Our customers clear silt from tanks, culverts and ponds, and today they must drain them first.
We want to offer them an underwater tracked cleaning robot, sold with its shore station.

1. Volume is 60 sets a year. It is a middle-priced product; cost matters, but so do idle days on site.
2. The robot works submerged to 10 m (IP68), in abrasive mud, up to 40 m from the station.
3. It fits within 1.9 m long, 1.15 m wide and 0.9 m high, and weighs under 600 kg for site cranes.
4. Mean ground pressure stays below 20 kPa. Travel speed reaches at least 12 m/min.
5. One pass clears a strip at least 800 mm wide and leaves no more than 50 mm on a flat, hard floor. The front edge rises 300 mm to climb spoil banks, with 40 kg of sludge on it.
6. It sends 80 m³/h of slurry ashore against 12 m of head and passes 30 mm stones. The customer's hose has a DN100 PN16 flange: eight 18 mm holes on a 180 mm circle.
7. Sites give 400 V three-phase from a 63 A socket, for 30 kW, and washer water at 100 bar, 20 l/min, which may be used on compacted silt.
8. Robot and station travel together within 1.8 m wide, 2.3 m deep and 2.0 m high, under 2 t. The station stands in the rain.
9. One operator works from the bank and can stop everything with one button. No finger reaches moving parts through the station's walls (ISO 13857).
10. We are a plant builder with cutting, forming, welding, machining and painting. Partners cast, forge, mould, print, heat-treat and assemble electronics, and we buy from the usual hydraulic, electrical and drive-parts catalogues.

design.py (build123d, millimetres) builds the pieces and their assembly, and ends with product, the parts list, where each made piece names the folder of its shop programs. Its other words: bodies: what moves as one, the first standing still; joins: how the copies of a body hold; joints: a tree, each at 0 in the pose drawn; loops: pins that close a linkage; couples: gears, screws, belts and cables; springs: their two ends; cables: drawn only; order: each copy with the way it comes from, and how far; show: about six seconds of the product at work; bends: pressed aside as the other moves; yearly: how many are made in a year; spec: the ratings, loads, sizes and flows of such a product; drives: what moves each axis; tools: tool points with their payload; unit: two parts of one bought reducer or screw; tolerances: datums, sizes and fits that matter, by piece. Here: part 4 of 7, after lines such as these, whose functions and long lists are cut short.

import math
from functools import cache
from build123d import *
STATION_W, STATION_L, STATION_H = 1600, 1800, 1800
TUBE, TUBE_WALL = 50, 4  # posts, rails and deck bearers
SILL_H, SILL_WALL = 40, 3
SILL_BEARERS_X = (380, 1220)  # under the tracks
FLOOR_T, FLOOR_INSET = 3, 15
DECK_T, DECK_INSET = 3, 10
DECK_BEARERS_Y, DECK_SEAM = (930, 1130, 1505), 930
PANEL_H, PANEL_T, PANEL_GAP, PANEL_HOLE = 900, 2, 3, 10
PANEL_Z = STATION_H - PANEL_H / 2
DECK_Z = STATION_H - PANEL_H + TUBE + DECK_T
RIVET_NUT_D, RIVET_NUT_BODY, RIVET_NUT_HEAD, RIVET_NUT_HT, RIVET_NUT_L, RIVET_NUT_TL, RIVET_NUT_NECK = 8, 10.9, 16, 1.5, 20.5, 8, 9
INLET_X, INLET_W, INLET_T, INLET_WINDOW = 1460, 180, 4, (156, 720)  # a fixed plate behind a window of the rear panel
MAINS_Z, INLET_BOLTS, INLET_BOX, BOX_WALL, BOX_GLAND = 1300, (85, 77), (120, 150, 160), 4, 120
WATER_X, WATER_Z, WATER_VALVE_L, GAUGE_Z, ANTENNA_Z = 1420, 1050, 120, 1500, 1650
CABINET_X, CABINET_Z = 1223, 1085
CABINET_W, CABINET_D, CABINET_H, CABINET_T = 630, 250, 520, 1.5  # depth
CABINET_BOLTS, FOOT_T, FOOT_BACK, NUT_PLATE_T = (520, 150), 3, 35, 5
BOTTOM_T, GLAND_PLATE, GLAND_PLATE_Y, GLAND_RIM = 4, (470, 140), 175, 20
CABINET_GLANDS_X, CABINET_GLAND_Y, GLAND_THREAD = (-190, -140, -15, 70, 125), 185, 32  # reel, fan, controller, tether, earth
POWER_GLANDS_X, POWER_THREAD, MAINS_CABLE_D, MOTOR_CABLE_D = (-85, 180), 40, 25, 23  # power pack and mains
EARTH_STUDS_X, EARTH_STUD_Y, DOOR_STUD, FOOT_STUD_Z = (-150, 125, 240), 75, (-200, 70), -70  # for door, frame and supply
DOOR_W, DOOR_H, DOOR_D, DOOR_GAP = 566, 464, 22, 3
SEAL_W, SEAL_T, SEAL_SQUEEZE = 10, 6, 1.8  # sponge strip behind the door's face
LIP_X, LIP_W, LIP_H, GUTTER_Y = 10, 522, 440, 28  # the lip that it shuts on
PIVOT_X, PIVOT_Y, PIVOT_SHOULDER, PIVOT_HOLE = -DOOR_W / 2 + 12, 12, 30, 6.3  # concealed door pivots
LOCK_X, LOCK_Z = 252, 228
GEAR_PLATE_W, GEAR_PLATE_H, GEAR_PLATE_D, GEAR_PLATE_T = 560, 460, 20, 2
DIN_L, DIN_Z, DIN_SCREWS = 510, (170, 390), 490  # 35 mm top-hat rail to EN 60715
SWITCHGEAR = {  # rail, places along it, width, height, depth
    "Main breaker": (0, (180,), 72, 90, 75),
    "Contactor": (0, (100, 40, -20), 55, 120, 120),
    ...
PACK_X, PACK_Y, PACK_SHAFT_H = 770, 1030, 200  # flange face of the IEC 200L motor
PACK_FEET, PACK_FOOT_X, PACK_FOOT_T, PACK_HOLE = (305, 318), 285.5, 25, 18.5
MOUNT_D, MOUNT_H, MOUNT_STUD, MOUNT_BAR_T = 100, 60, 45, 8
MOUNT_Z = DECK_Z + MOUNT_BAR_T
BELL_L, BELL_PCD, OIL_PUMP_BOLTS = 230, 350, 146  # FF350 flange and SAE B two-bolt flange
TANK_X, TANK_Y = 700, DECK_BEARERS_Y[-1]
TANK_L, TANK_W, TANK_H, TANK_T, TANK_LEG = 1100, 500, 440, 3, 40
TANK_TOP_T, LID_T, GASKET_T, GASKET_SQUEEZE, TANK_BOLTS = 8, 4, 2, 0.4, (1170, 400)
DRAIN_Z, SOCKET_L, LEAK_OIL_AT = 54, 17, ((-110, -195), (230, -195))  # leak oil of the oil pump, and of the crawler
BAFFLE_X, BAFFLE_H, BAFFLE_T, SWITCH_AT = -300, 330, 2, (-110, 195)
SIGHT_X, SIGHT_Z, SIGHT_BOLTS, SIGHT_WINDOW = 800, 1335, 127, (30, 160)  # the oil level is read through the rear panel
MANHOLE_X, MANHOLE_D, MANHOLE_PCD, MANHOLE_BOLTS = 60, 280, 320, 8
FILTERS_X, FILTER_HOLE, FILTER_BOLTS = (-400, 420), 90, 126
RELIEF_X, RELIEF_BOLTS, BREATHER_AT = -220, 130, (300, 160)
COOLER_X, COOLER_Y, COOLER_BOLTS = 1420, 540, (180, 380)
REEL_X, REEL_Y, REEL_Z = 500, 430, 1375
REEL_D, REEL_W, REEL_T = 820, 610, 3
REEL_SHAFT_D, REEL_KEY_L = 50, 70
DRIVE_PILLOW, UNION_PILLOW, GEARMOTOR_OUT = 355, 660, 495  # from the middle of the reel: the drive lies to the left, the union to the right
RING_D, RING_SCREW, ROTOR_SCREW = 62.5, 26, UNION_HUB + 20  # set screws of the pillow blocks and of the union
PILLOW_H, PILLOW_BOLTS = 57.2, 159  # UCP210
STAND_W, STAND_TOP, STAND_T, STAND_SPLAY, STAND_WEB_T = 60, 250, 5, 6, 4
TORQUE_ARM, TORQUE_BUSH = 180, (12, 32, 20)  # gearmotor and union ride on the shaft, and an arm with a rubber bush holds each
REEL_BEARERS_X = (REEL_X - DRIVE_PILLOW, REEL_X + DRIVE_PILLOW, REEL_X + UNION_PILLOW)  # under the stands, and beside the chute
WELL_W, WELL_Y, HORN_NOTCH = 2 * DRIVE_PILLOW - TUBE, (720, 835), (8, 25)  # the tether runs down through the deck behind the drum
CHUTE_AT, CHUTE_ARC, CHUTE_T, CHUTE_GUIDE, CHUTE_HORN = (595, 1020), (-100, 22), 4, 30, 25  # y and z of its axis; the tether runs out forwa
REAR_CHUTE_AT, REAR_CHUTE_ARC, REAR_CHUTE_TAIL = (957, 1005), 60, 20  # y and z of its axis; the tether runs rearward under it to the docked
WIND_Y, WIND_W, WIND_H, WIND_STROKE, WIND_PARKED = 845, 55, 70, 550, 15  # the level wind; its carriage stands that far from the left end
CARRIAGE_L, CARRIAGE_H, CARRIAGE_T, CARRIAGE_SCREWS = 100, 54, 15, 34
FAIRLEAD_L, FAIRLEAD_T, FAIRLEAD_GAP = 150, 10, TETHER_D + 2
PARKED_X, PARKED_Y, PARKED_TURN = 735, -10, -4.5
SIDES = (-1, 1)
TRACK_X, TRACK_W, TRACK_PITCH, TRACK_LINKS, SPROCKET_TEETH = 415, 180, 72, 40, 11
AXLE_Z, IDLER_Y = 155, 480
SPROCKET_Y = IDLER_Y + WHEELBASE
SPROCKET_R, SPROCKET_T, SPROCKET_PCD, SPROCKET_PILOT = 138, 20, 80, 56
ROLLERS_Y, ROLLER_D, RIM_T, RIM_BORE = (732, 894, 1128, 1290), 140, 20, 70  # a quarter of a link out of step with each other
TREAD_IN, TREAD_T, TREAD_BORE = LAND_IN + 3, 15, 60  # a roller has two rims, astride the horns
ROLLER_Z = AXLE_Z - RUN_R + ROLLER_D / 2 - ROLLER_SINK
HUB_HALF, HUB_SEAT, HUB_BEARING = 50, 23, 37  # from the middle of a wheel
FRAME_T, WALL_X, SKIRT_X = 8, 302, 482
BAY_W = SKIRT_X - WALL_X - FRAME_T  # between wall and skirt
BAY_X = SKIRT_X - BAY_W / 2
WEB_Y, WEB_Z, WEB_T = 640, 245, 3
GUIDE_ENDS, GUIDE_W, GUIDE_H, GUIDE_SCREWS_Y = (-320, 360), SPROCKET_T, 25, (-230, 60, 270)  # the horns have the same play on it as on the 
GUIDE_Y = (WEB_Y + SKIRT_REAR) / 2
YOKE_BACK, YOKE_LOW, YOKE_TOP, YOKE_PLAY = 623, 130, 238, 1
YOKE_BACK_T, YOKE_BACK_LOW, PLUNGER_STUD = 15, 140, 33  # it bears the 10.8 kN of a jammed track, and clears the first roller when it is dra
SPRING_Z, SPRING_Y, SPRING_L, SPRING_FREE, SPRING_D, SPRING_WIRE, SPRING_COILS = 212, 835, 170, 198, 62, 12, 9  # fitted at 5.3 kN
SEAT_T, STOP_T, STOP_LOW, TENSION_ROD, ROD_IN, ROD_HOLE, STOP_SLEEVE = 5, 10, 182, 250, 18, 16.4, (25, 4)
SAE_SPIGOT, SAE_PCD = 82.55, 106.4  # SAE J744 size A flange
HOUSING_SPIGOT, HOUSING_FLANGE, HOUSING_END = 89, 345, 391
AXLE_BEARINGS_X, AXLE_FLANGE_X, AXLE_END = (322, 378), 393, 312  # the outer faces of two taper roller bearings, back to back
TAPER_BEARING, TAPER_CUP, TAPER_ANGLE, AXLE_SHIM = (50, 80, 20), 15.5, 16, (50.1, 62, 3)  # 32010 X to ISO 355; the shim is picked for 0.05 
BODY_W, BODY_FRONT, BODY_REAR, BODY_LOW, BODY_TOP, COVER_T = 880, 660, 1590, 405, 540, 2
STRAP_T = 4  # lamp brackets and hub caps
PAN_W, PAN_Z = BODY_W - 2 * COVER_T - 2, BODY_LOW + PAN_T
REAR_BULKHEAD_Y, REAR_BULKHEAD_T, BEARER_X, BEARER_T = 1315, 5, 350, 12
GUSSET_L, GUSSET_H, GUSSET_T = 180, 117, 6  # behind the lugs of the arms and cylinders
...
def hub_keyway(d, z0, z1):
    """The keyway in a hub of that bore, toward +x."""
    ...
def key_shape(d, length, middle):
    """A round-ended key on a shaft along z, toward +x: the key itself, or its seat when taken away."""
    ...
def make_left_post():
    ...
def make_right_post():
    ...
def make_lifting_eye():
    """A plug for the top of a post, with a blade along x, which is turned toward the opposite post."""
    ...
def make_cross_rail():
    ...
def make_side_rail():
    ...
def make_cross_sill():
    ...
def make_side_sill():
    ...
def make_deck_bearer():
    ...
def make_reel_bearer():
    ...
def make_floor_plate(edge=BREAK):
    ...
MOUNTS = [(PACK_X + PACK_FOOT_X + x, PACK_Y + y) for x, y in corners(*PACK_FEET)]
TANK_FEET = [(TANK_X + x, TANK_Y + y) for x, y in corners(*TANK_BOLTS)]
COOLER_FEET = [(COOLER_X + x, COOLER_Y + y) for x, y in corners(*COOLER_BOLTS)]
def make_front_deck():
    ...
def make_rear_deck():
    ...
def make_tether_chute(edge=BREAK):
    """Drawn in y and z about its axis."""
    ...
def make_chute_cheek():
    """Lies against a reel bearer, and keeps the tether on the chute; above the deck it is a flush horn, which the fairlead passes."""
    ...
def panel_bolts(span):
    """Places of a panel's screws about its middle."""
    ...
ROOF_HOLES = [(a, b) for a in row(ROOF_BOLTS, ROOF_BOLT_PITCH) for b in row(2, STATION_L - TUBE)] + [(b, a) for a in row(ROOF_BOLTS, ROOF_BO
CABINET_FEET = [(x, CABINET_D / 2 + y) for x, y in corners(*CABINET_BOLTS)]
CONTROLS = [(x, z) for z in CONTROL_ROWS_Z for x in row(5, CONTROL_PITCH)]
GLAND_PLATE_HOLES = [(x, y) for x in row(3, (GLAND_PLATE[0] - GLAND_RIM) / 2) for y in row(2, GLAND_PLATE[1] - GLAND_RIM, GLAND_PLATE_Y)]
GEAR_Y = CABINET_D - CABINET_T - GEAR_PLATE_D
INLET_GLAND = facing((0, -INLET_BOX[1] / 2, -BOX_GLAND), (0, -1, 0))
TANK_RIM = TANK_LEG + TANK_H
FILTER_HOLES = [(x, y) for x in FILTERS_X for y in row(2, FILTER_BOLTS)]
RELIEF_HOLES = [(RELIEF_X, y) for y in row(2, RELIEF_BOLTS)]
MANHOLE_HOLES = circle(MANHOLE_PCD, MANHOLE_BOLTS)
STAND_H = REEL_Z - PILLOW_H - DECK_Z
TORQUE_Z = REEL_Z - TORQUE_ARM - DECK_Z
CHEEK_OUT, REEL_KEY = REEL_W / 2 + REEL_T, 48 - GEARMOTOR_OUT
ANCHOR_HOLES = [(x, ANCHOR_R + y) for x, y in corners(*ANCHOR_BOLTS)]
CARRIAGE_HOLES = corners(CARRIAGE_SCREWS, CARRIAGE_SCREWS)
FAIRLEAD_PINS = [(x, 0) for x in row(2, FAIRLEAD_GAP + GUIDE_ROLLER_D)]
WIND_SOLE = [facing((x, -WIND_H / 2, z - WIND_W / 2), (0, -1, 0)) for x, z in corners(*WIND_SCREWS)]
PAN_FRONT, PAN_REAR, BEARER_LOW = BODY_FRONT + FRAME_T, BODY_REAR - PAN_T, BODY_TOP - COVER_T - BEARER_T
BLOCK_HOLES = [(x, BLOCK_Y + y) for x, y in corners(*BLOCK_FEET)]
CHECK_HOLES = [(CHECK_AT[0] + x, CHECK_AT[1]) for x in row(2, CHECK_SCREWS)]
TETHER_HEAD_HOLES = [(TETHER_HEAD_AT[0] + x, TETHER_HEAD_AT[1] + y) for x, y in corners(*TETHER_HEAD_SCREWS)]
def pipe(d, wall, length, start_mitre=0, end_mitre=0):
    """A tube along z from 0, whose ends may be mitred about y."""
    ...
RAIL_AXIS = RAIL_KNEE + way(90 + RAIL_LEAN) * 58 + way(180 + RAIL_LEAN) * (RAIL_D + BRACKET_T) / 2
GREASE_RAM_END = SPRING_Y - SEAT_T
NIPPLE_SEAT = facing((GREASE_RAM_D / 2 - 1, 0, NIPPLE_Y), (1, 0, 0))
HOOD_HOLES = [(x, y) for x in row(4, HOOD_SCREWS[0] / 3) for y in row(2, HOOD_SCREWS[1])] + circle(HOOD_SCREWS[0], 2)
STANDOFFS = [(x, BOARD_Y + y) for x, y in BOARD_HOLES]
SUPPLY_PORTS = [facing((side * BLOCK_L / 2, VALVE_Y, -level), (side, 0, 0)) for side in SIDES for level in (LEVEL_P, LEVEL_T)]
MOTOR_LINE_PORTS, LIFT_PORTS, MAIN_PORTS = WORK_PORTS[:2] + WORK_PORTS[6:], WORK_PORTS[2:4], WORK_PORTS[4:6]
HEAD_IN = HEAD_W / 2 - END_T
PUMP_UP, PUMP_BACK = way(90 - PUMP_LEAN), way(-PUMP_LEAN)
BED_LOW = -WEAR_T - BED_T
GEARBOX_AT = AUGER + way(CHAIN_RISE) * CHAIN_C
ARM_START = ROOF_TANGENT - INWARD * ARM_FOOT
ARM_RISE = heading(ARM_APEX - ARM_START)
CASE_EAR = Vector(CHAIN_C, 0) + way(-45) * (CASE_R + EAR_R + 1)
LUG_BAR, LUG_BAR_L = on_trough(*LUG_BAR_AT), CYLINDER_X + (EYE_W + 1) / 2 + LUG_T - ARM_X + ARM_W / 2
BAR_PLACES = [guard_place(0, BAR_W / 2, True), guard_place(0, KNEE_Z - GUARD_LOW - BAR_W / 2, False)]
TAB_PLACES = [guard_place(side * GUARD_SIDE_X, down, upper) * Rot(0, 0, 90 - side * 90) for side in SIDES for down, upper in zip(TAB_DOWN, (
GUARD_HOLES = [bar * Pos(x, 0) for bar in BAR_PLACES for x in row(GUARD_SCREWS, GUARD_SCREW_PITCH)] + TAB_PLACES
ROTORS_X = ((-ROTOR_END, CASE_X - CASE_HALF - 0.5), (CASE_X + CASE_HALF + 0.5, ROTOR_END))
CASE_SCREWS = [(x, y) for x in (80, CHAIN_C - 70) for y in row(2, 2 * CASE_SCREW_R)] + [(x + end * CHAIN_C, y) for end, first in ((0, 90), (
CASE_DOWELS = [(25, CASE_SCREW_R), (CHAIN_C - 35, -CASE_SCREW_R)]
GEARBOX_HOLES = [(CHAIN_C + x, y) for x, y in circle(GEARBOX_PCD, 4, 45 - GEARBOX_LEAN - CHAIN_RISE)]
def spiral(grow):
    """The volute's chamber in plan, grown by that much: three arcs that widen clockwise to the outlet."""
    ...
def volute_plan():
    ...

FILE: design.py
def drafted(plan, z0, z1):
    with BuildPart() as prism:
        extrude(Pos(0, 0, z0) * plan, z1 - z0, dir=(0, 0, 1))
        draft(prism.faces().sort_by(Axis.Z)[1:-1], Plane.XY, VOLUTE_DRAFT)
    return prism.part


def volute_shell(stock=0):
    """The outside as cast, with that much stock on both faces."""
    return drafted(volute_plan(), -stock, VOLUTE_H + stock)


def volute_chamber(stock=0):
    with BuildPart() as chamber:
        add(drafted(spiral(0), -stock, CHAMBER_H))
        fillet(chamber.edges().group_by(Axis.Z)[-1], 4)
    return chamber.part


def make_volute():
    with BuildPart() as volute:
        add(volute_shell())
        add(volute_chamber(), mode=CUT)
        rod(SEAL_BORE, CHAMBER_H, VOLUTE_H, CUT)
        with Locations(OUTLET_AT):
            rod(OUTLET_D, CHAMBER_H - 4.5, VOLUTE_H, CUT)
        with Locations(*[facing((x, y, 0), (0, 0, -1)) for x, y in VOLUTE_BOSSES]):
            tapped(10, VOLUTE_TAP)
        with Locations(*[(x, y, VOLUTE_H) for x, y in circle(STUD_PCD, 4, 45) + list(OUTLET_BOLTS)]):
            tapped(8, 12)
    return volute.part


def make_wear_plate():
    with BuildPart() as plate:
        with BuildSketch():
            add(volute_plan())
            holes(CLEAR[10], *VOLUTE_BOSSES)
            Circle(INLET_D / 2, mode=CUT)
        extrude(amount=WEAR_T)
    return plate.part


def impeller_casting(stock=0):
    """Three backswept vanes under a shroud, and low radial ones on its back; it turns clockwise, seen from above."""
    with BuildPart() as impeller:
        with BuildSketch(mode=Mode.PRIVATE) as vane:
            with BuildLine(mode=Mode.PRIVATE) as camber:
                ThreePointArc(*[way(angle) * r for angle, r in VANE_LINE])
            SlotArc(camber.wire(), VANE_T)
        with BuildSketch(Plane.XY.offset(1)):
            with PolarLocations(0, VANES):
                add(vane.sketch)
        extrude(amount=VANE_TOP)
        add(revolved((0, IMPELLER_HUB[0] - stock), (19, IMPELLER_HUB[0] - stock), (19, IMPELLER_HUB[0] + 2), (24, VANE_TOP - 5), (30, VANE_TOP), (IMPELLER_D / 2, VANE_TOP), (IMPELLER_D / 2, VANE_TOP + SHROUD_T),
                     (24, VANE_TOP + SHROUD_T), (24, IMPELLER_HUB[1] + stock), (0, IMPELLER_HUB[1] + stock)))
        fillet(impeller.edges().filter_by_position(Axis.Z, VANE_TOP - 0.1, VANE_TOP + 0.1).filter_by(lambda edge: not edge.is_closed), 1)
        fillet(impeller.edges().filter_by_position(Axis.Z, VANE_TOP + SHROUD_T - 0.1, VANE_TOP + SHROUD_T + 0.1).sort_by(SortBy.LENGTH)[0], 2)
        with BuildSketch(Plane.XY.offset(VANE_TOP + SHROUD_T)):
            with PolarLocations(sum(BACK_VANE_SPAN) / 2, BACK_VANES):
                SlotOverall(BACK_VANE_SPAN[1] - BACK_VANE_SPAN[0], BACK_VANE_T)
        extrude(amount=BACK_VANE_H)
        fillet(impeller.edges(Select.LAST).group_by(Axis.Z)[0], 1)
    return impeller.part


def make_impeller():
    with BuildPart() as impeller:
        add(impeller_casting())
        rod(22, *IMPELLER_HUB, CUT)
        hub_keyway(22, *IMPELLER_HUB)
    return impeller.part


def make_pump_shaft():
    with BuildPart() as shaft:
        add(turned(**PUMP_SHAFT))
        for z in PUMP_KEYS:
            add(key_shape(22, 28, z), mode=CUT)
        with Locations(facing((0, 0, PUMP_SHAFT["start"]), (0, 0, -1)), Pos(0, 0, PUMP_SHAFT_TOP)):
            tapped(8, 18)
    return shaft.part


def make_pump_coupling():
    with BuildPart() as coupling:
        add(turned(**PUMP_COUPLING))
        hub_keyway(22, 0, COUPLING_L)
    return coupling.part


OIL_PLUGS = [facing((0, side * (PUMP_BODY_D / 2 - 3), sum(OIL_ROOM) / 2), (0, side, 0)) for side in SIDES]  # to fill the oil room, and to see if water has got in


def make_seal_housing():
    with BuildPart() as housing:
        add(turned(**SEAL_HOUSING))
        with Locations(*OIL_PLUGS):
            rod(OIL_PLUG_D, -20, 0, CUT)
    return housing.part


def make_oil_plug():
    with BuildPart() as plug:
        rod(OIL_PLUG_D, -8, 0)
        add(hexagon(5, -4, 0), mode=CUT)
    return plug.part


def make_pump_spacer():
    return turned(**PUMP_SPACER)


def make_bearing_housing():
    with BuildPart() as housing:
        add(turned(**BEARING_HOUSING))
        block(-YELLOW_SQUARE / 2, YELLOW_SQUARE / 2, -YELLOW_SQUARE / 2, YELLOW_SQUARE / 2, YELLOW_LOW, YELLOW_TOP, Mode.INTERSECT)
        with Locations(*circle(STUD_PCD, 4, 45)):
            rod(CLEAR[8], YELLOW_LOW, YELLOW_LOW + YELLOW_FLANGE, CUT)
        with Locations(*[(x, y, YELLOW_TOP) for x, y in circle(COLUMN_PCD, 4)]):
            tapped(6, 14)
    return housing.part


def make_pump_column():
    with BuildPart() as column:
        add(turned(**COLUMN))
        with Locations(*circle(COLUMN_PCD, 4)):
            rod(CLEAR[6], YELLOW_TOP, COLUMN_TOP, CUT)  # the driver reaches down through the upper flange
        with Locations(*circle(PUMP_MOTOR_PCD, 4, 45)):
            rod(8, COLUMN_TOP - 12, COLUMN_TOP, CUT)
    return column.part


def make_face_seal():
    with BuildPart() as bellows:
        add(revolved((12.1, IMPELLER_HUB[1] + 1), (13, IMPELLER_HUB[1]), (20, IMPELLER_HUB[1]), (20, SEAL_SEAT - 5), (17, SEAL_SEAT - 5), (17, SEAL_SEAT), (13, SEAL_SEAT), (13, SEAL_SEAT - 15), (12.1, SEAL_SEAT - 16)))
    return bellows.part


def make_seal_seat():
    with BuildPart() as seat:
        add(revolved((13, SEAL_SEAT), (20, SEAL_SEAT), (20, SEAL_SEAT + 8), (13, SEAL_SEAT + 8)))
    return seat.part


def make_seat_cup():
    with BuildPart() as cup:
        add(revolved((20, SEAL_SEAT + 1), (23.5, SEAL_SEAT + 1), (23.5, SEAL_SEAT + 9), (22.5, SEAL_SEAT + 10), (16, SEAL_SEAT + 10), (16, SEAL_SEAT + 8), (20, SEAL_SEAT + 8)))
    return cup.part


PUMP_MOTOR_PORTS = [facing((side * 36, 0, PUMP_MOTOR_PORT), (side, 0, 0)) for side in SIDES]
CASE_DRAIN = facing((0, 40, PUMP_MOTOR_PORT), (0, 1, 0), (-1, 0, 0))


def make_pump_motor():
    with BuildPart() as motor:
        add(revolved((0, -5), (24.97, -5), (24.97, 0), (52, 0), (52, 10), (34, 10), (36, 85), (0, 85)))
        with BuildSketch(Plane.XY.offset(85)):
            RectangleRounded(72, 80, 8)
        extrude(amount=55)
        with Locations(*circle(PUMP_MOTOR_PCD, 4, 45)):
            rod(CLEAR[8], 0, 10, CUT)
        with Locations(*PUMP_MOTOR_PORTS):
            rod(MAIN_D, -MAIN_DEPTH, 0, CUT)
        with Locations(CASE_DRAIN):
            rod(PORT_D, -PORT_DEPTH, 0, CUT)
        rod(28.1, -5, 15, CUT)
        rod(50.2, 15, 80, CUT)
    return motor.part


def make_pump_motor_shaft():
    with BuildPart() as shaft:
        rod(50, 15.1, 79.9)
        rod(28, COUPLING_LOW + COUPLING_L + 0.5 - COLUMN_TOP, 16)
        rod(22 - SLIP, -50, 0)
        add(key_shape(22, 28, -32))
    return shaft.part


def make_outlet_flange():
    ears = [Vector(p) - Vector(OUTLET_AT) for p in OUTLET_BOLTS]
    with BuildPart() as flange:
        with BuildSketch() as face:
            Circle(PIPE_D / 2 + 12)
            with Locations(*ears):
                Circle(BOSS_R)
            fillet(sharp_corners(face), 6)
            holes(CLEAR[8], *ears)
            Circle(OUTLET_D / 2, mode=CUT)
        extrude(amount=OUTLET_FLANGE_T)
    return flange.part


def make_bend_start():
    return pipe(PIPE_D, PIPE_WALL, BEND_START, 0, -BEND_MITRE)


def make_bend_middle():
    return pipe(PIPE_D, PIPE_WALL, BEND_MIDDLE, BEND_MITRE, -BEND_MITRE)


def make_bend_tail():
    return pipe(PIPE_D, PIPE_WALL, BEND_TAIL, BEND_MITRE)


# ================================================================ standard parts
def shank(d, length, top=0):
    add(revolved((0, -length), (d / 2 - 0.6, -length), (d / 2, 0.6 - length), (d / 2, top), (0, top)))


@cache
def make_bolt(d, length):
    r, k = SPANNER[d] / 2, HEAD_H[d]
    with BuildPart() as bolt:
        add(hexagon(SPANNER[d], 0, k))
        add(revolved((0, 0), (1.2 * r, 0), (1.2 * r, k - 0.15 * r), (0.95 * r, k), (0, k)), mode=Mode.INTERSECT)
        shank(d, length)
    return bolt.part


@cache
def make_screw(d, length):
    r = CAP_HEAD[d] / 2
    with BuildPart() as screw:
        add(revolved((0, 0), (r, 0), (r, 0.9 * d), (r - 0.1 * d, d), (0, d)))
        add(hexagon(HEX_KEY[d], 0.45 * d, d), mode=CUT)
        shank(d, length)
    return screw.part


@cache
def make_button_screw(d, length):
    r, k = 0.875 * d, 0.55 * d
    with BuildPart() as screw:
        add(revolved((0, 0), (r, 0), (r, 0.16 * k), (0.9 * r, 0.41 * k), (0.69 * r, 0.77 * k), (0.43 * r, k), (0, k)))
        add(hexagon(HEX_KEY[d] - 1, 0.36 * k, k), mode=CUT)
        shank(d, length)
    return screw.part


def make_sunk_screw():
    with BuildPart() as screw:
        add(revolved((0, -6.2), (5, -6.2), (11.2, 0), (0, 0)))
        shank(10, 25, -6.2)
        add(hexagon(6, -4, 0), mode=CUT)
    return screw.part


def make_set_screw(length):
    with BuildPart() as screw:
        shank(8, length)
        add(hexagon(4, -3, 0), mode=CUT)
    return screw.part


@cache
def make_nut(d):
    with BuildPart() as nut:
        add(hexagon(SPANNER[d], 0, NUT_H[d]))
        rod(d, 0, NUT_H[d], CUT)
    return nut.part


@cache
def make_nylon_nut(d):
    h = NUT_H[d]
    with BuildPart() as nut:
        add(make_nut(d))
        add(revolved((d / 2, h), (0.47 * SPANNER[d], h), (0.4 * SPANNER[d], h + 0.3 * d), (d / 2, h + 0.3 * d)))
    return nut.part


def make_weld_nut(d, across, height):
    with BuildPart() as nut:
        add(hexagon(across, 0, height))
        rod(d, 0, height, CUT)
    return nut.part


def make_pin(d, z0, z1):
    with BuildPart() as pin:
        rod(d, z0, z1)
        chamfer(pin.edges().filter_by(GeomType.CIRCLE), 0.5)
    return pin.part


def make_washer(bore, d, t):
    with BuildPart() as washer:
        add(revolved((bore / 2, 0), (d / 2, 0), (d / 2, t), (bore / 2, t)))
    return washer.part


def make_circlip(d):
    groove, t, width = CIRCLIPS[d]
    with BuildPart() as clip:
        with BuildSketch():
            Circle(groove / 2 + width)
            Circle(groove / 2, mode=CUT)
            Rectangle(4, d, align=(Align.CENTER, Align.MAX), mode=CUT)
        extrude(amount=t)
    return clip.part


def make_inner_ring(bore, outside, width):
    r, rim = bore / 2, bore / 2 + 0.16 * (outside - bore)
    with BuildPart() as ring:
        add(revolved((r + 0.5, 0), (rim, 0), (rim, width), (r + 0.5, width), (r, width - 0.5), (r, 0.5)))
    return ring.part


def make_outer_ring(bore, outside, width):
    """With the balls and seals, which lie a little below its faces."""
    r, rim, seal = outside / 2, bore / 2 + 0.16 * (outside - bore) + 0.04, outside / 2 - 0.16 * (outside - bore)
    with BuildPart() as ring:
        add(revolved((rim, 0.3), (seal, 0.3), (seal, 0), (r - 0.5, 0), (r, 0.5), (r, width - 0.5), (r - 0.5, width), (seal, width), (seal, width - 0.3), (rim, width - 0.3)))
    return ring.part


def taper_raceway(z):
    """The radius of a cup's raceway, that far from the wide face of its cone."""
    _, outside, width = TAPER_BEARING
    return outside / 2 - 2 - (z - width + TAPER_CUP) * math.tan(math.radians(TAPER_ANGLE))


def make_taper_cup():
    r, width = TAPER_BEARING[1] / 2, TAPER_BEARING[2]
    mouth = width - TAPER_CUP
    with BuildPart() as cup:
        add(revolved((taper_raceway(mouth), mouth), (r, mouth), (r, width - 0.5), (r - 0.5, width), (taper_raceway(width), width)))
    return cup.part


def make_taper_cone():
    """With its rollers and cage, which lie below its faces."""
    r, width = TAPER_BEARING[0] / 2, TAPER_BEARING[2]
    with BuildPart() as cone:
        add(revolved((r + 0.5, 0), (r + 7, 0), (r + 7, 3), *[(taper_raceway(z) - 0.04, z) for z in (4, width - 1.5)], (r + 3.5, width - 2.5), (r + 3.5, width), (r + 0.5, width), (r, width - 0.5), (r, 0.5)))
    return cone.part


def make_lip_seal(bore, outside, width):
    """The closed side lies on z = 0."""
    r, big = bore / 2, outside / 2
    with BuildPart() as seal:
        add(revolved((r, 0), (big, 0), (big, width - 0.6), (big - 0.6, width), (big - 2, width), (big - 2, 2), (r + 2.5, 2), (r + 2.5, width - 0.5), (r + 1.5, width - 0.5), (r, 0.7 * width), (r + 1.2, 1.5), (r, 0.6)))
    return seal.part


def make_key(d, length, middle=0):
    return key_shape(d, length, middle)

# ================================================================ where the copies go
def across(x):
    """For a plate drawn in y and z, from its left face."""
    return Plane.YZ.offset(x).location


def athwart(y):
    """For a plate drawn in x and z, from its rear face."""
    return Plane.XZ.offset(-y).location


def outward(x, y, z):
    """The left and the right place on an axle: z outward, x rearward."""
    return [facing((side * x, y, z), (side, 0, 0), (0, 1, 0)) for side in SIDES]


def on(*levels):
    """Every combination of the places given; a number is a height, a tuple a point."""
    places = [Location()]
    for level in levels:
        steps = [p if isinstance(p, Location) else Pos(*p) if isinstance(p, tuple) else Pos(0, 0, p) for p in (level if isinstance(level, list) else [level])]
        places = [place * step for place in places for step in steps]
    return places


OVER, ABOUT = Rot(180, 0, 0), Rot(0, 0, 180)
BOTH_ENDS, BOTH_HANDS = [OVER, Location()], [ABOUT, Location()]
MIDDLE = Pos(STATION_W / 2, STATION_L / 2)
OPPOSITE = [Location(), MIDDLE * ABOUT * MIDDLE.inverse()]
RAIL_LEVELS = [Pos(0, 0, DECK_Z - DECK_T - TUBE / 2) * Rot(0, 180, 0), STATION_H - TUBE / 2]
FRONT_WALL, REAR_WALL = on(OPPOSITE, facing((STATION_W / 2, -RIVET_NUT_HT, PANEL_Z), (0, -1, 0), (1, 0, 0)))
SIDE_WALLS = on(OPPOSITE, facing((-RIVET_NUT_HT, STATION_L / 2, PANEL_Z), (-1, 0, 0), (0, -1, 0)))
ROOF = MIDDLE * Pos(0, 0, STATION_H + RIVET_NUT_HT)
PANEL_HOLES = on([FRONT_WALL, REAR_WALL], panel_bolts(STATION_W)) + on(SIDE_WALLS, panel_bolts(STATION_L)) + on(ROOF, ROOF_HOLES)
INLET_WALL = facing((INLET_X, STATION_L - DECK_INSET - INLET_T, 0), (0, 1, 0), (-1, 0, 0))
INLET, WATER_INLET, GAUGE, ANTENNA = on(INLET_WALL, [(0, MAINS_Z), (INLET_X - WATER_X, WATER_Z), (0, GAUGE_Z), (0, ANTENNA_Z)])
SIGHT = facing((SIGHT_X, TANK_Y + TANK_W / 2, SIGHT_Z), (0, 1, 0), (-1, 0, 0))
CABINET = Pos(CABINET_X, 0, CABINET_Z)
DOOR_FACE = CABINET * facing((0, -CABINET_T, 0), (0, -1, 0), (1, 0, 0))
DOOR_EDGES = on(CABINET * Pos(PIVOT_X, PIVOT_Y, CABINET_H / 2), BOTH_ENDS, DOOR_H / 2)
GUTTER = DOOR_FACE * Pos(0, CABINET_H / 2, -CABINET_T - GUTTER_Y)
DIN_RAILS = on(CABINET * facing((0, GEAR_Y, 0), (0, -1, 0), (1, 0, 0)), [(0, z) for z in DIN_Z])
CONTROL_AT, LOCK = on(DOOR_FACE, CONTROLS), DOOR_FACE * Pos(LOCK_X, LOCK_Z)
CABINET_GLANDS, POWER_GLANDS = [on(CABINET, [(x, CABINET_GLAND_Y) for x in places], OVER, CABINET_T) for places in (CABINET_GLANDS_X, POWER_GLANDS_X)]
EARTHS = on(CABINET, [*[Pos(x, EARTH_STUD_Y, BOTTOM_T) * Rot(0, 0, turn) for x, turn in zip(EARTH_STUDS_X, (180, 90, 90))],  # in the cabinet, on the door, on the frame
                      facing((DOOR_STUD[0], 0, DOOR_STUD[1]), (0, 1, 0), (0, 0, 1)), facing((CABINET_BOLTS[0] / 2 + FOOT_BACK - FOOT_T, EARTH_STUD_Y, FOOT_STUD_Z), (-1, 0, 0), (0, 1, 0))])
CHUTE = across(REEL_X) * Pos(*CHUTE_AT)
PACK = facing((PACK_X, PACK_Y, MOUNT_Z + MOUNT_H + PACK_SHAFT_H), (-1, 0, 0), (0, -1, 0))
TANK, COOLER = Pos(TANK_X, TANK_Y, DECK_Z), Pos(COOLER_X, COOLER_Y, DECK_Z)
TANK_TOP = TANK * Pos(0, 0, TANK_RIM + TANK_TOP_T)
DRAINS = on(TANK, BOTH_HANDS, facing((TANK_L / 2 + TANK_T, 0, DRAIN_Z), (1, 0, 0)))
LID = TANK_TOP * Pos(MANHOLE_X, 0, GASKET_T - GASKET_SQUEEZE)
REEL = facing((REEL_X, REEL_Y, REEL_Z), (1, 0, 0), (0, 1, 0))
DRIVE_END = REEL * Rot(0, 180, 0)
PILLOWS = [DRIVE_END * Pos(0, 0, DRIVE_PILLOW), REEL * Pos(0, 0, UNION_PILLOW)]
STANDS = on([(x, REEL_Y, DECK_Z) for x in REEL_BEARERS_X[::2]])
STAND_WEBS = on(STANDS, across(-STAND_W / 2))
PILLOW_HOLES = on(STANDS, [(0, y, STAND_H) for y in row(2, PILLOW_BOLTS)])
TORQUE_HOLES = on(STAND_WEBS, (0, TORQUE_Z))
WIND = facing((REEL_X, WIND_Y, DECK_Z + WIND_H / 2), (0, -1, 0), (1, 0, 0))
CARRIAGE = WIND * Pos(WIND_PARKED - WIND_STROKE / 2, 0)
FAIRLEAD = on(CARRIAGE, FAIRLEAD_PINS, CARRIAGE_T + FAIRLEAD_T)

STATION_AT = {
    "Left post": on(OPPOSITE, (TUBE / 2, TUBE / 2)),
    "Right post": on(OPPOSITE, (STATION_W - TUBE / 2, TUBE / 2)),
    "Lifting eye": on(OPPOSITE, [Pos(x, TUBE / 2, STATION_H) * Rot(0, 0, turn) for x, turn in ((TUBE / 2, 45), (STATION_W - TUBE / 2, 135))]),
    "Cross rail": on(OPPOSITE, (STATION_W / 2, TUBE / 2), RAIL_LEVELS),
    "Side rail": on(OPPOSITE, (TUBE / 2, STATION_L / 2), Rot(0, 0, -90), RAIL_LEVELS),
    "Cross sill": on(OPPOSITE, (STATION_W / 2, TUBE / 2, SILL_H / 2)),
    "Side sill": on([(x, STATION_L / 2, SILL_H / 2) for x in (TUBE / 2, STATION_W - TUBE / 2, *SILL_BEARERS_X)], Rot(0, 0, 90)),
    "Deck bearer": on([(STATION_W / 2, y) for y in DECK_BEARERS_Y], DECK_Z - DECK_T - TUBE / 2) + on(MIDDLE, STATION_H - TUBE / 2),
    "Reel bearer": on([(x, (DECK_SEAM + TUBE / 2) / 2) for x in REEL_BEARERS_X], DECK_Z - DECK_T - TUBE / 2, Rot(0, 0, 90)),
    "Floor plate": on(OPPOSITE, MIDDLE, SILL_H),
    "Front deck": on(MIDDLE, DECK_Z - DECK_T), "Rear deck": on(MIDDLE, DECK_Z - DECK_T),
    "Tether chute": [CHUTE], "Chute cheek": on(CHUTE, [-WELL_W / 2, WELL_W / 2 - CHUTE_T]),
    "Rear chute": on(across(REEL_X), REAR_CHUTE_AT),
    "Mount bar": on([(PACK_X + PACK_FOOT_X + x, PACK_Y, DECK_Z) for x in row(2, PACK_FEET[0])]),
    "Front panel": [FRONT_WALL], "Rear panel": [REAR_WALL], "Side panel": SIDE_WALLS,
    "Front finger guard": on(FRONT_WALL, -RIVET_NUT_HT), "Side finger guard": on(SIDE_WALLS, -RIVET_NUT_HT),
    "Roof": on(OPPOSITE, ROOF),
    "Rivet nut": on(PANEL_HOLES, -RIVET_NUT_HT), "Panel bolt": on(PANEL_HOLES, PANEL_T),
    "Inlet plate": [INLET_WALL],
    "Mains inlet": on(INLET, INLET_T), "Inlet box": [INLET], "Inlet gland": on(INLET, INLET_GLAND),
    "Inlet screw": on(INLET, corners(*INLET_BOLTS), INLET_T + 10),
    "Water inlet": on(WATER_INLET, INLET_T), "Water nut": on(WATER_INLET, CABINET_T), "Water valve": [WATER_INLET],
    "Antenna": on(ANTENNA, INLET_T), "Antenna nut": on(ANTENNA, OVER),
    "Pressure gauge": on(GAUGE, INLET_T), "Sight gauge": [SIGHT],
    "Gauge nut": on([GAUGE] + on(SIGHT, [(0, y, -TANK_T) for y in row(2, SIGHT_BOLTS)]), OVER),
    "Cabinet foot": on(CABINET * Pos(0, CABINET_D / 2, DECK_Z - CABINET_Z), BOTH_HANDS, (-CABINET_BOLTS[0] / 2, 0)),
    "Cabinet shell": [CABINET], "Cabinet bottom": [CABINET],
    "Cabinet top": on(CABINET, CABINET_H - CABINET_T),
    "Cabinet front": on(DOOR_FACE, (0, CABINET_H / 2, -CABINET_T)),
    "Door gutter": on(GUTTER, -CABINET_T), "Door lip": on(GUTTER, (LIP_X, 0), BOTH_HANDS),
    "Door seal": on(DOOR_FACE, (LIP_X, CABINET_H / 2, -CABINET_T - SEAL_T)),
    "Gland plate": on(CABINET, -CABINET_T),
    "Gland plate screw": on(CABINET, GLAND_PLATE_HOLES, OVER, CABINET_T),
    "Cabinet bolt": on(CABINET, CABINET_FEET, BOTTOM_T),
    "Cabinet nut": on(CABINET, CABINET_FEET, OVER, FOOT_T),
    "Door lug": on(DOOR_EDGES, DOOR_GAP),
    "Cabinet door": on(DOOR_FACE, (0, CABINET_H / 2), OVER),
    "Pivot washer": on(DOOR_EDGES, 0.1),
    "Pivot screw": on(DOOR_EDGES, PIVOT_SHOULDER - CABINET_T),
    "Earth stud": EARTHS, "Cable lug": EARTHS, "Earth washer": on(EARTHS, 2), "Earth nut": on(EARTHS, 3.4),
    "Gear plate": on(CABINET * facing((0, GEAR_Y, CABINET_H / 2), (0, 1, 0), (1, 0, 0))),
    "Nut plate": on(DIN_RAILS, [(x, 0, -GEAR_PLATE_T) for x in row(2, DIN_SCREWS, LIP_X)], OVER) + on(DOOR_EDGES, -CABINET_T, OVER),
    "DIN rail": on(DIN_RAILS, (LIP_X, 0)),
    "Rail screw": on(DIN_RAILS, [(x, 0, 1) for x in row(2, DIN_SCREWS, LIP_X)]),
    **{name: on(DIN_RAILS[unit[0]], [(x, 0) for x in unit[1]]) for name, unit in SWITCHGEAR.items()},
    "Control body": CONTROL_AT, "Control block": CONTROL_AT,
    "Red lamp": CONTROL_AT[:1], "Green lamp": CONTROL_AT[1:3], "Selector knob": CONTROL_AT[3:5],
    "Green button": [CONTROL_AT[k] for k in (5, 7, 8)], "Red button": [CONTROL_AT[k] for k in (6, 9)],
    "Lock barrel": [LOCK], "Lock nut": [LOCK], "Lock plug": [LOCK], "Lock tongue": [LOCK],
    "Lock screw": on(LOCK, -18.2, OVER),
    "Cabinet gland": CABINET_GLANDS, "Gland nut": CABINET_GLANDS, "Power gland": POWER_GLANDS, "Power gland nut": POWER_GLANDS,
    "Motor mount": on(MOUNTS, MOUNT_Z),
    "Mount nut": on(MOUNTS, DECK_Z - DECK_T, OVER),
    "Foot nut": on(MOUNTS, MOUNT_Z + MOUNT_H + PACK_FOOT_T),
    "Pack motor": [PACK], "Pack rotor": [PACK], "Pack coupling": [PACK], "Bell housing": [PACK],
    "Bell bolt": on(PACK, circle(BELL_PCD, 4, 45), 16), "Bell nut": on(PACK, circle(BELL_PCD, 4, 45), OVER, 20),
    "Oil pump": on(PACK, BELL_L), "Oil pump shaft": on(PACK, BELL_L),
    "Oil pump bolt": on(PACK, circle(OIL_PUMP_BOLTS, 2), BELL_L + 14),
    "Tank shell": on(TANK, TANK_LEG),
    "Tank baffle": on(TANK, TANK_LEG + TANK_T, across(BAFFLE_X)),
    "Tank end": on(TANK, BOTH_HANDS, (TANK_L / 2, 0)),
    "Tank top": on(TANK, TANK_RIM),
    "Tank gasket": on(TANK_TOP, (MANHOLE_X, 0)),
    "Tank lid": [LID], "Lid bolt": on(LID, MANHOLE_HOLES, LID_T),
    "Drain socket": DRAINS, "Drain plug": on(DRAINS, SOCKET_L),
    "Leak oil hose end": on(TANK_TOP, LEAK_OIL_AT[0]), "Drain hose end": on(TANK_TOP, LEAK_OIL_AT[1]),
    "Suction filter": on(TANK_TOP, (FILTERS_X[0], 0)),
    "Return filter": on(TANK_TOP, (FILTERS_X[1], 0), ABOUT),
    "Relief block": on(TANK_TOP, (RELIEF_X, 0)),
    "Filter bolt": on(TANK_TOP, FILTER_HOLES + RELIEF_HOLES, 10),
    "Breather": on(TANK_TOP, BREATHER_AT), "Level switch": on(TANK_TOP, SWITCH_AT),
    "Cooler": [COOLER],
    "Deck bolt": on(TANK_FEET, DECK_Z + TANK_T) + on(COOLER_FEET, DECK_Z + 4),
    "Deck nut": on(TANK_FEET + COOLER_FEET, DECK_Z - DECK_T, OVER),
    "Reel stand": STANDS, "Stand web": STAND_WEBS,
    **{name: [REEL] for name in ("Reel drum", "Reel shaft", "Reel key", "Tether coil", "Tether anchor", "Union case", "Union rotor")},
    "Gearmotor": [DRIVE_END], "Gearmotor hub": [DRIVE_END],
    "Reel cheek": on(DRIVE_END, REEL_W / 2), "Anchor cheek": on(REEL, REEL_W / 2),
    "Reel disc": on([DRIVE_END, REEL], CHEEK_OUT),

    "Anchor screw": on(REEL, ANCHOR_HOLES, REEL_W / 2, OVER),
    "Pillow block": PILLOWS, "Pillow ring": PILLOWS,
    "Stub screw": on(on(PILLOWS, RING_SCREW) + on(REEL, ROTOR_SCREW), facing((0, REEL_SHAFT_D / 2 + 8, 0), (0, 1, 0))),
    "Pillow bolt": on(PILLOW_HOLES, 21),
    "Pillow nut": on(PILLOW_HOLES, OVER, STAND_T),
    "Torque bush": on(TORQUE_HOLES, OVER),
    "Torque bolt": on(TORQUE_HOLES, OVER, TORQUE_BUSH[2]), "Torque nut": on(TORQUE_HOLES, STAND_WEB_T),
    "Level wind": [WIND], "Wind bolt": on(WIND, WIND_SOLE, DECK_T), "Wind carriage": [CARRIAGE],
    "Fairlead plate": on(CARRIAGE, CARRIAGE_T), "Fairlead screw": on(CARRIAGE, CARRIAGE_HOLES, CARRIAGE_T + FAIRLEAD_T),
    "Fairlead pin": FAIRLEAD, "Fairlead roller": FAIRLEAD, "Fairlead circlip": on(FAIRLEAD, ROLLER_GRIP)}

CRAWLER = Pos(PARKED_X, PARKED_Y, SILL_H + FLOOR_T) * Rot(0, 0, PARKED_TURN)
DRIVES = outward(0, SPROCKET_Y, AXLE_Z)
AXLE_BEARINGS = on(DRIVES, [AXLE_BEARINGS_X[0], Pos(0, 0, AXLE_BEARINGS_X[1]) * OVER])
TRAVEL_MOTORS = [drive * Pos(0, 0, WALL_X) * Rot(0, 0, side * 90) for drive, side in zip(DRIVES, SIDES)]
TRAVEL_PORTS = on(TRAVEL_MOTORS, [facing((52, 0, -z), (1, 0, 0)) for z in MOTOR_PORTS])
ROLLERS = [place for y in ROLLERS_Y for place in outward(TRACK_X, y, ROLLER_Z)]
IDLERS = outward(TRACK_X, IDLER_Y, AXLE_Z)
WHEELS = ROLLERS + IDLERS
BAYS = [Pos(side * BAY_X, 0) for side in SIDES]
SPRING_LINE = [bay * facing((0, 0, SPRING_Z), (0, 1, 0), (side, 0, 0)) for bay, side in zip(BAYS, SIDES)]
GUIDES = on([(side * TRACK_X, GUIDE_Y) for side in SIDES], WEB_Z)
RAIL_POSTS = [Pos(side * BEARER_X, y, BODY_TOP) * Rot(0, 0, 90 - 90 * side) for side in SIDES for y in RAIL_POSTS_Y]
HAND_RAILS = [facing((side * (BEARER_X + RAIL_AXIS.X), RAIL_POSTS_Y[1], BODY_TOP + RAIL_AXIS.Y), (0, 1, 0)) for side in SIDES]
LAMP_FEET = on([(side * LAMP_X, LAMP_Y) for side in SIDES], BODY_TOP)
LAMPS = on(LAMP_FEET, facing((0, 0, LAMP_RISE), (0, -1, 0), (1, 0, 0)))
PIPE = facing((0, PIPE_Y, PIPE_Z), (0, 1, 0), (1, 0, 0))
BLOCK = Pos(0, BLOCK_Y, PAN_Z + BLOCK_H)
HOOD_GLANDS = on(BLOCK, [(x, HOOD_GLAND_Y, HOOD_H - SPOT_DEPTH) for x in HOOD_GLANDS_X])
LIFT_PINS = outward(ARM_X + ARM_W / 2, LIFT.X, LIFT.Y)
CYLINDER_PINS = [place for eye in (CYLINDER_REAR, CYLINDER_FRONT) for place in outward(CYLINDER_X + (EYE_W + 1) / 2 + LUG_T, eye.X, eye.Y)]
LUG_FACES = [across(side * CYLINDER_X + x - LUG_T / 2) for side in SIDES for x in row(2, EYE_W + 1 + LUG_T)]
RAM = (CYLINDER_FRONT - CYLINDER_REAR).normalized()
BARRELS = [facing((side * CYLINDER_X, CYLINDER_REAR.X, CYLINDER_REAR.Y), (0, RAM.X, RAM.Y), (0, RAM.Y, -RAM.X)) for side in SIDES]
RAM_L = (CYLINDER_FRONT - CYLINDER_REAR).length
RAM_ELBOWS = [barrel * facing((36, 0, CYLINDER_PORTS[0]), (1, 0, 0), (0, side, -math.tan(math.radians(RAM_ELBOW_SWEEP)))) for barrel, side in zip(BARRELS, SIDES)]
RAM_ENDS = on(BARRELS, facing((36, 0, CYLINDER_PORTS[1]), (1, 0, 0)))
ON_ARM = Pos(ARM_START) * Rot(0, 0, ARM_RISE)
ARMS = on([across(side * ARM_X) for side in SIDES], ON_ARM)
JET = across(0) * ON_ARM * Pos(JET_ALONG, CAP_T + JET_RISE) * Rot(0, 0, -90 - NOZZLE_LEAN - ARM_RISE)
JET_ELBOWS = on(JET * Rot(0, 0, 90 + NOZZLE_LEAN + JET_HOSE_RISE), BOTH_ENDS, JET_L / 2)
PUMP = facing((0, PUMP_FOOT.X, PUMP_FOOT.Y), (0, PUMP_UP.X, PUMP_UP.Y), (1, 0, 0))
OUTLET = PUMP * Pos(*OUTLET_AT, VOLUTE_H)
BEND = [OUTLET * Pos(0, 0, OUTLET_FLANGE_T) * Rot(0, 0, 90 - BEND_SWING)]
for length in (BEND_START, BEND_MIDDLE):
    BEND.append(BEND[-1] * Pos(0, 0, length) * Rot(0, 2 * BEND_MITRE, 0))
TAIL = BEND[-1] * Pos(0, 0, BEND_TAIL)
ROTOR = across(0) * Pos(AUGER) * Rot(0, 0, CHAIN_RISE)
CASE = ROTOR * Pos(0, 0, CASE_X)
PLUGS = [place for first, last in ROTORS_X for place in (ROTOR * Pos(0, 0, first), ROTOR * Pos(0, 0, last) * OVER)]
CAPS = outward(0, AUGER.X, AUGER.Y)
BEVEL = Pos(CASE_X - CASE_HALF - GEARBOX / 2, GEARBOX_AT.X, GEARBOX_AT.Y) * Rot(-GEARBOX_LEAN, 0, 0)
AUGER_MOTOR = BEVEL * Pos(0, 0, GEARBOX_TOP)
AUGER_ELBOWS = on(AUGER_MOTOR, [facing((55, y, z), (1, 0, 0), (0, 0, 1)) for y, z in zip(AUGER_MOTOR_PORTS_Y, AUGER_MOTOR_PORTS)])
PUMP_ENDS = on(PUMP, COLUMN_TOP, PUMP_MOTOR_PORTS)

CRAWLER_AT = {
    "Side wall": [across(-WALL_X - FRAME_T), across(WALL_X)],
    "Left skirt": [across(-SKIRT_X - FRAME_T)], "Right skirt": [across(SKIRT_X)],
    "Track web": on(BAYS, (0, GUIDE_Y, WEB_Z)),
    "Spring stop": on(BAYS, athwart(SPRING_Y + SPRING_L + STOP_T)),
    "Track guide": on(GUIDES, WEB_T),
    "Guide screw": on(GUIDES, [(0, y) for y in GUIDE_SCREWS_Y], OVER),
    "Front bulkhead": [athwart(PAN_FRONT)], "Rear bulkhead": [athwart(REAR_BULKHEAD_Y + REAR_BULKHEAD_T)], "Body end": [athwart(BODY_REAR)], "Tail plate": [athwart(BODY_REAR)],
    "Body floor": on(BODY_LOW), "Tether seat": on(BODY_LOW - TETHER_SEAT_T),
    "Gusset": on([across(side * (WALL_X + FRAME_T / 2) - GUSSET_T / 2) for side in SIDES], (PAN_FRONT, PAN_Z))
    + [facing((side * WALL_X, PAN_FRONT, WEB_Z + (1 - side) * GUSSET_T / 2), (0, 0, side), (0, 1, 0)) for side in SIDES],
    "Cover bearer": on([(side * BEARER_X, 0) for side in SIDES], BEARER_LOW),
    "Eye post": on((0, EYES_Y[1] + EYE_POST), BOTH_HANDS, athwart(GUSSET_T / 2)),
    "Body cover": on((0, BODY_FRONT, BODY_TOP)),
    "Lift lug": on([across(side * ARM_X - LIFT_LUG_T / 2) for side in SIDES], Pos(LIFT)),
    "Lift bush": outward(ARM_X, LIFT.X, LIFT.Y),
    "Cylinder lug": on(LUG_FACES, Pos(CYLINDER_REAR)),
    "Discharge pipe": [PIPE],
    "Discharge flange": on(PIPE, PIPE_L - FLANGE_T + 5),
    "Hose bead": on([TAIL * OVER, PIPE], BEAD_AT), "Hose cuff": [TAIL * OVER, PIPE], "Hose clamp": [TAIL * OVER, PIPE],
    "Rail post": RAIL_POSTS,
    "Post bolt": on(RAIL_POSTS, BRACKET_T),
    "Hand rail": on(HAND_RAILS, -RAIL_L / 2),
    "Rail plug": on(HAND_RAILS, BOTH_ENDS, RAIL_L / 2),
    "Eye bolt": on([(side * BEARER_X, y, BODY_TOP) for side in SIDES for y in EYES_Y], Rot(0, 0, 90)),
    "Lamp bracket": LAMP_FEET,
    "Lamp bolt": on(LAMP_FEET, STRAP_T),
    "Lamp nut": on(LAMP_FEET, OVER, COVER_T),
    "Lamp body": LAMPS, "Lamp bezel": LAMPS, "Lamp lenses": LAMPS,
    "Lamp screw": on(LAMPS, [facing((side * (LAMP_D / 2 + STRAP_T), 0, 0), (side, 0, 0)) for side in SIDES]),
    "Track rubber": on([across(side * TRACK_X) for side in SIDES], (IDLER_Y, AXLE_Z)),
    "Track cores": on([across(side * TRACK_X) for side in SIDES], (IDLER_Y, AXLE_Z)),
    "Axle housing": DRIVES, "Drive axle": DRIVES,
    "Axle bearing": AXLE_BEARINGS, "Axle bearing ring": AXLE_BEARINGS,
    "Axle seal": on(DRIVES, HOUSING_END, OVER),
    "Axle shim": on(DRIVES, AXLE_BEARINGS_X[0], OVER), "Axle circlip": on(DRIVES, AXLE_BEARINGS_X[0] - AXLE_SHIM[2], OVER),
    "Core plug": on(DRIVES, CORE_PLUG_X),
    "Sprocket": on(DRIVES, SPROCKET_X),
    "Hub cap": on(DRIVES, SPROCKET_X + SPROCKET_T),
    "Sprocket bolt": on(DRIVES, circle(SPROCKET_PCD, 6), SPROCKET_X + SPROCKET_T + STRAP_T),
    "Travel motor": TRAVEL_MOTORS,
    "Travel shaft": on(DRIVES, WALL_X),
    "Travel motor bolt": on(TRAVEL_MOTORS, circle(SAE_PCD, 4, 45), OVER, 16),
    "Wheel hub": WHEELS,
    "Roller rim": on(ROLLERS, BOTH_ENDS, TREAD_IN), "Idler rim": on(IDLERS, -RIM_T / 2),
    "Wheel bearing": on(WHEELS, BOTH_ENDS, HUB_SEAT), "Wheel bearing ring": on(WHEELS, BOTH_ENDS, HUB_SEAT),
    "Wheel seal": on(WHEELS, BOTH_ENDS, HUB_HALF, OVER),
    "Roller axle": ROLLERS, "Roller sleeve": ROLLERS, "Idler axle": IDLERS, "Idler sleeve": IDLERS,
    "Roller bolt": on(ROLLERS, BAY_IN - FRAME_T, OVER),
    "Skirt screw": on(ROLLERS, BAY_OUT + FRAME_T),
    "Yoke back": on(BAYS, athwart(YOKE_BACK)),
    "Yoke arm": on([across(side * x - FRAME_T / 2) for side in SIDES for x in row(2, BAY_W - 2 * YOKE_PLAY - FRAME_T, BAY_X)], (IDLER_Y, AXLE_Z)),
    "Slide block": on(outward(BAY_X, IDLER_Y, AXLE_Z), BOTH_ENDS, BAY_W / 2 - YOKE_PLAY),
    "Idler bolt": on(outward(BAY_X, IDLER_Y, AXLE_Z), BOTH_ENDS, BAY_W / 2 - YOKE_PLAY + FRAME_T),
    "Grease ram": SPRING_LINE, "Grease plunger": SPRING_LINE, "Track nipple": on(SPRING_LINE, NIPPLE_SEAT),
    "Tension rod": on(SPRING_LINE, GREASE_RAM_END - ROD_IN + 2 + TENSION_ROD),
    "Yoke nut": on(SPRING_LINE, YOKE_BACK - YOKE_BACK_T, OVER),
    "Spring seat": on(SPRING_LINE, GREASE_RAM_END), "Stop sleeve": on(SPRING_LINE, SPRING_Y),
    "Recoil spring": on(SPRING_LINE, SPRING_Y),
    "Stop nut": on(SPRING_LINE, SPRING_Y + SPRING_L + STOP_T),
    "Manifold": [BLOCK], "Valve hood": [BLOCK],
    "Manifold bolt": on(BLOCK_HOLES, BODY_LOW, OVER),
    **{name: on(BLOCK, [(VALVES_X[k], VALVE_Y) for k in places]) for name, places in (("Valve", (0, 3, 4)), ("Lift valve", (1,)), ("Pump valve", (2,)))},
    "Valve ring": on(BLOCK, [(x, VALVE_Y, -HEAD_SEAT_DEPTH / 2) for x in VALVES_X]),
    "Standoff": on(BLOCK, STANDOFFS),
    "Valve board": on(BLOCK, (0, BOARD_Y, STANDOFF_H)),
    "Board screw": on(BLOCK, STANDOFFS, STANDOFF_H + BOARD_T),
    "Hood ring": on(BLOCK, RING_CORD / 2 - GROOVE_DEPTH),
    "Hood screw": on(BLOCK, HOOD_HOLES, HOOD_FLANGE),
    "Hood gland": HOOD_GLANDS,
    "Port plug": on(BLOCK, SUPPLY_PORTS[2:]),
    "Check valve": on(CHECK_AT, PAN_Z),
    "Tether head": on(TETHER_HEAD_AT, PAN_Z), "Tether bolt": on(TETHER_HEAD_HOLES, PAN_Z + 8), "Bell mouth": on(TETHER_HEAD_AT, PAN_Z + TETHER_HEAD_H),
    "Floor bolt": on(CHECK_HOLES, PAN_Z + 8),
    "Floor nut": on(CHECK_HOLES, BODY_LOW, OVER),
    "Valve hose end": on(BLOCK, MOTOR_LINE_PORTS), "Lift hose end": on(BLOCK, LIFT_PORTS), "Main hose end": on(BLOCK, MAIN_PORTS), "Supply hose end": on(BLOCK, SUPPLY_PORTS[:2]),
    "Travel hose end": TRAVEL_PORTS, "Cylinder hose end": RAM_ENDS, "Pump hose end": PUMP_ENDS,
    "Cylinder elbow": RAM_ELBOWS, "Jet elbow": JET_ELBOWS, "Auger elbow": AUGER_ELBOWS, "Drain elbow": on(PUMP, COLUMN_TOP, CASE_DRAIN),
    "Lift pin": LIFT_PINS,
    "Lift circlip": on(LIFT_PINS, -LIFT_GRIP, OVER),
    "Cylinder barrel": BARRELS,
    "Cylinder rod": on(BARRELS, RAM_L),
    "Cylinder pin": CYLINDER_PINS,
    "Cylinder circlip": on(CYLINDER_PINS, -CYLINDER_GRIP, OVER),
    "Trough": [across(0)],
    "End plate": [across(-HEAD_W / 2), across(HEAD_IN)],
    "Guard": [Location()],
    "Guard bar": on(BAR_PLACES, -GUARD_T - BAR_T),
    "Guard tab": on(TAB_PLACES, -GUARD_T - BAR_T),
    "Guard screw": GUARD_HOLES,
    "Arm cheek": [across(-ARM_X - ARM_W / 2), across(ARM_W / 2 - ARM_X - CHEEK_T), across(ARM_X + ARM_W / 2 - CHEEK_T)],
    "Drive cheek": [across(ARM_X - ARM_W / 2)],
    "Arm cap": ARMS,
    "Rod lug": LUG_FACES, "Lug bar": outward(ARM_X - ARM_W / 2, LUG_BAR.X, LUG_BAR.Y),
    "Case tab": on(CASE, Pos(CASE_EAR), CASE_HALF + CASE_FLOAT + CHEEK_T),
    "Pump bed": on(PUMP, BED_LOW),
    "Duct side": on(PUMP, [across(-PORT_W / 2 - DUCT_T), across(PORT_W / 2)]),
    "Duct floor": on(PUMP, across(0)),
    "Jet stay": ARMS,
    "Stay screw": on(ARMS, [facing((x, CAP_T + BRACKET_T, 0), (0, 1, 0)) for x in STAY_SCREWS]),
    "Jet bar": [JET],
    "Jet nozzle": on(JET, [facing((JET_D / 2 - JET_WALL, 0, z), (1, 0, 0)) for z in NOZZLES_X]),
    "Auger shaft": [ROTOR], "Auger key": [ROTOR],
    "Long core": on(PLUGS[0], PLUG_COLLAR), "Short core": on(PLUGS[2], PLUG_COLLAR),
    "Rotor plug": PLUGS,
    "Set screw": on(PLUGS, facing((0, SHAFT_D / 2 + 20, PLUG_SCREW), (0, 1, 0))),
    "Left flight": [ROTOR * Pos(0, 0, x) * Rot(0, 0, 180 * k) for k, x in enumerate(LEFT_FLIGHTS_X)],
    "Right flight": [ROTOR * Pos(0, 0, x) * Rot(0, 0, 180 * k) for k, x in enumerate(RIGHT_FLIGHTS_X)],
    "Auger cap": CAPS,
    "Auger bearing": on(CAPS, SHAFT_L / 2, OVER), "Auger bearing ring": on(CAPS, SHAFT_L / 2, OVER),
    "Auger seal": on(CAPS, ROTOR_END + 0.5),
    "Cap screw": on(CAPS, circle(CAP_PCD, 4, 45), CAP_OUT - 9),
    "Grease nipple": on(CAPS, CAP_OUT),
    "Chain case": [CASE], "Chain lid": [CASE], "Chain sleeve": [CASE], "Auger chain wheel": [CASE], "Chain": [CASE],
    "Sleeve key": on(CASE, [Rot(0, 0, 90), Rot(0, 0, -90)]),
    "Filler plug": on(CASE, CASE_FILLER, OVER, CASE_HALF),
    "Case bearing": on(CASE, BOTH_ENDS, CASE_ROOM + 1), "Case bearing ring": on(CASE, BOTH_ENDS, CASE_ROOM + 1),
    "Case seal": on(CASE, BOTH_ENDS, CASE_HALF, OVER),
    "Case dowel": on(CASE, CASE_DOWELS, -15),
    "Case screw": on(CASE, CASE_SCREWS, CASE_SCREW_SEAT),
    "Case bush": on(CASE, Pos(CASE_EAR)), "Case bolt": on(CASE, Pos(CASE_EAR), OVER),
    "Chain tensioner": [CASE], "Tensioner pin": on(CASE, TENSIONER_AT, -27.5),
    "Gearbox chain wheel": on(CASE, (CHAIN_C, 0)),
    "Gearbox output": on(CASE, (CHAIN_C, 0, -CASE_HALF - GEARBOX / 2)),
    "Gearbox": [BEVEL], "Gearbox input": [BEVEL],
    "Gearbox screw": on(CASE, GEARBOX_HOLES, -CASE_ROOM - 8),
    "Auger motor": [AUGER_MOTOR], "Auger motor shaft": [AUGER_MOTOR],
    "Auger motor bolt": on(AUGER_MOTOR, circle(SAE_PCD, 2, 90), 13),
    "Wear plate": on(PUMP, -WEAR_T),
    "Volute bolt": on(PUMP, list(VOLUTE_BOSSES), BED_LOW, OVER),
    **{name: [PUMP] for name in ("Volute", "Impeller", "Pump shaft", "Seal housing", "Pump spacer", "Bearing housing", "Pump column", "Face seal", "Seal seat", "Seat cup")},
    "Pump lip seal": on(PUMP, OIL_ROOM[1] + 7, OVER), "Oil plug": on(PUMP, OIL_PLUGS),
    "Pump key": on(PUMP, list(PUMP_KEYS)),
    "Impeller washer": on(PUMP, IMPELLER_HUB[0], OVER),
    "Impeller bolt": on(PUMP, IMPELLER_HUB[0], OVER, 3),
    "Thrust bearing": on(PUMP, PUMP_BEARINGS[0]), "Thrust bearing ring": on(PUMP, PUMP_BEARINGS[0]),
    "Pump bearing": on(PUMP, PUMP_BEARINGS[1]), "Pump bearing ring": on(PUMP, PUMP_BEARINGS[1]),
    "Pump circlip": on(PUMP, PUMP_BEARINGS[0], OVER),
    "Pump stud": on(PUMP, circle(STUD_PCD, 4, 45), VOLUTE_H - 11 + STUD_L),
    "Stud nut": on(PUMP, circle(STUD_PCD, 4, 45), YELLOW_LOW + YELLOW_FLANGE),
    "Column screw": on(PUMP, circle(COLUMN_PCD, 4), COLUMN["waist"][1]),
    "Pump coupling": on(PUMP, COUPLING_LOW),
    "Pump motor": on(PUMP, COLUMN_TOP), "Pump motor shaft": on(PUMP, COLUMN_TOP),
    "Pump motor bolt": on(PUMP, circle(PUMP_MOTOR_PCD, 4, 45), COLUMN_TOP + 10),
    "Outlet flange": [OUTLET],
    "Outlet bolt": on(PUMP, list(OUTLET_BOLTS), VOLUTE_H + OUTLET_FLANGE_T),
    "Bend start": BEND[:1], "Bend middle": BEND[1:2], "Bend tail": BEND[2:]}

AT = {**STATION_AT, **{name: on(CRAWLER, places) for name, places in CRAWLER_AT.items()}}


def copies(name, piece):
    return [place * piece for place in AT[name]]


if __name__ == "__main__":
    assembly = Compound(children=[
        *copies("Left post", make_left_post()),  # Left post
        *copies("Right post", make_right_post()),  # Right post
        *copies("Lifting eye", make_lifting_eye()),  # Lifting eye
        *copies("Cross rail", make_cross_rail()),  # Cross rail
        *copies("Side rail", make_side_rail()),  # Side rail
        *copies("Cross sill", make_cross_sill()),  # Cross sill
        *copies("Side sill", make_side_sill()),  # Side sill
        *copies("Deck bearer", make_deck_bearer()),  # Deck bearer
        *copies("Reel bearer", make_reel_bearer()),  # Reel bearer
        *copies("Floor plate", make_floor_plate()),  # Floor plate
        *copies("Front deck", make_front_deck()),  # Front deck
        *copies("Rear deck", make_rear_deck()),  # Rear deck
        *copies("Tether chute", make_tether_chute()),  # Tether chute
        *copies("Chute cheek", make_chute_cheek()),  # Chute cheek
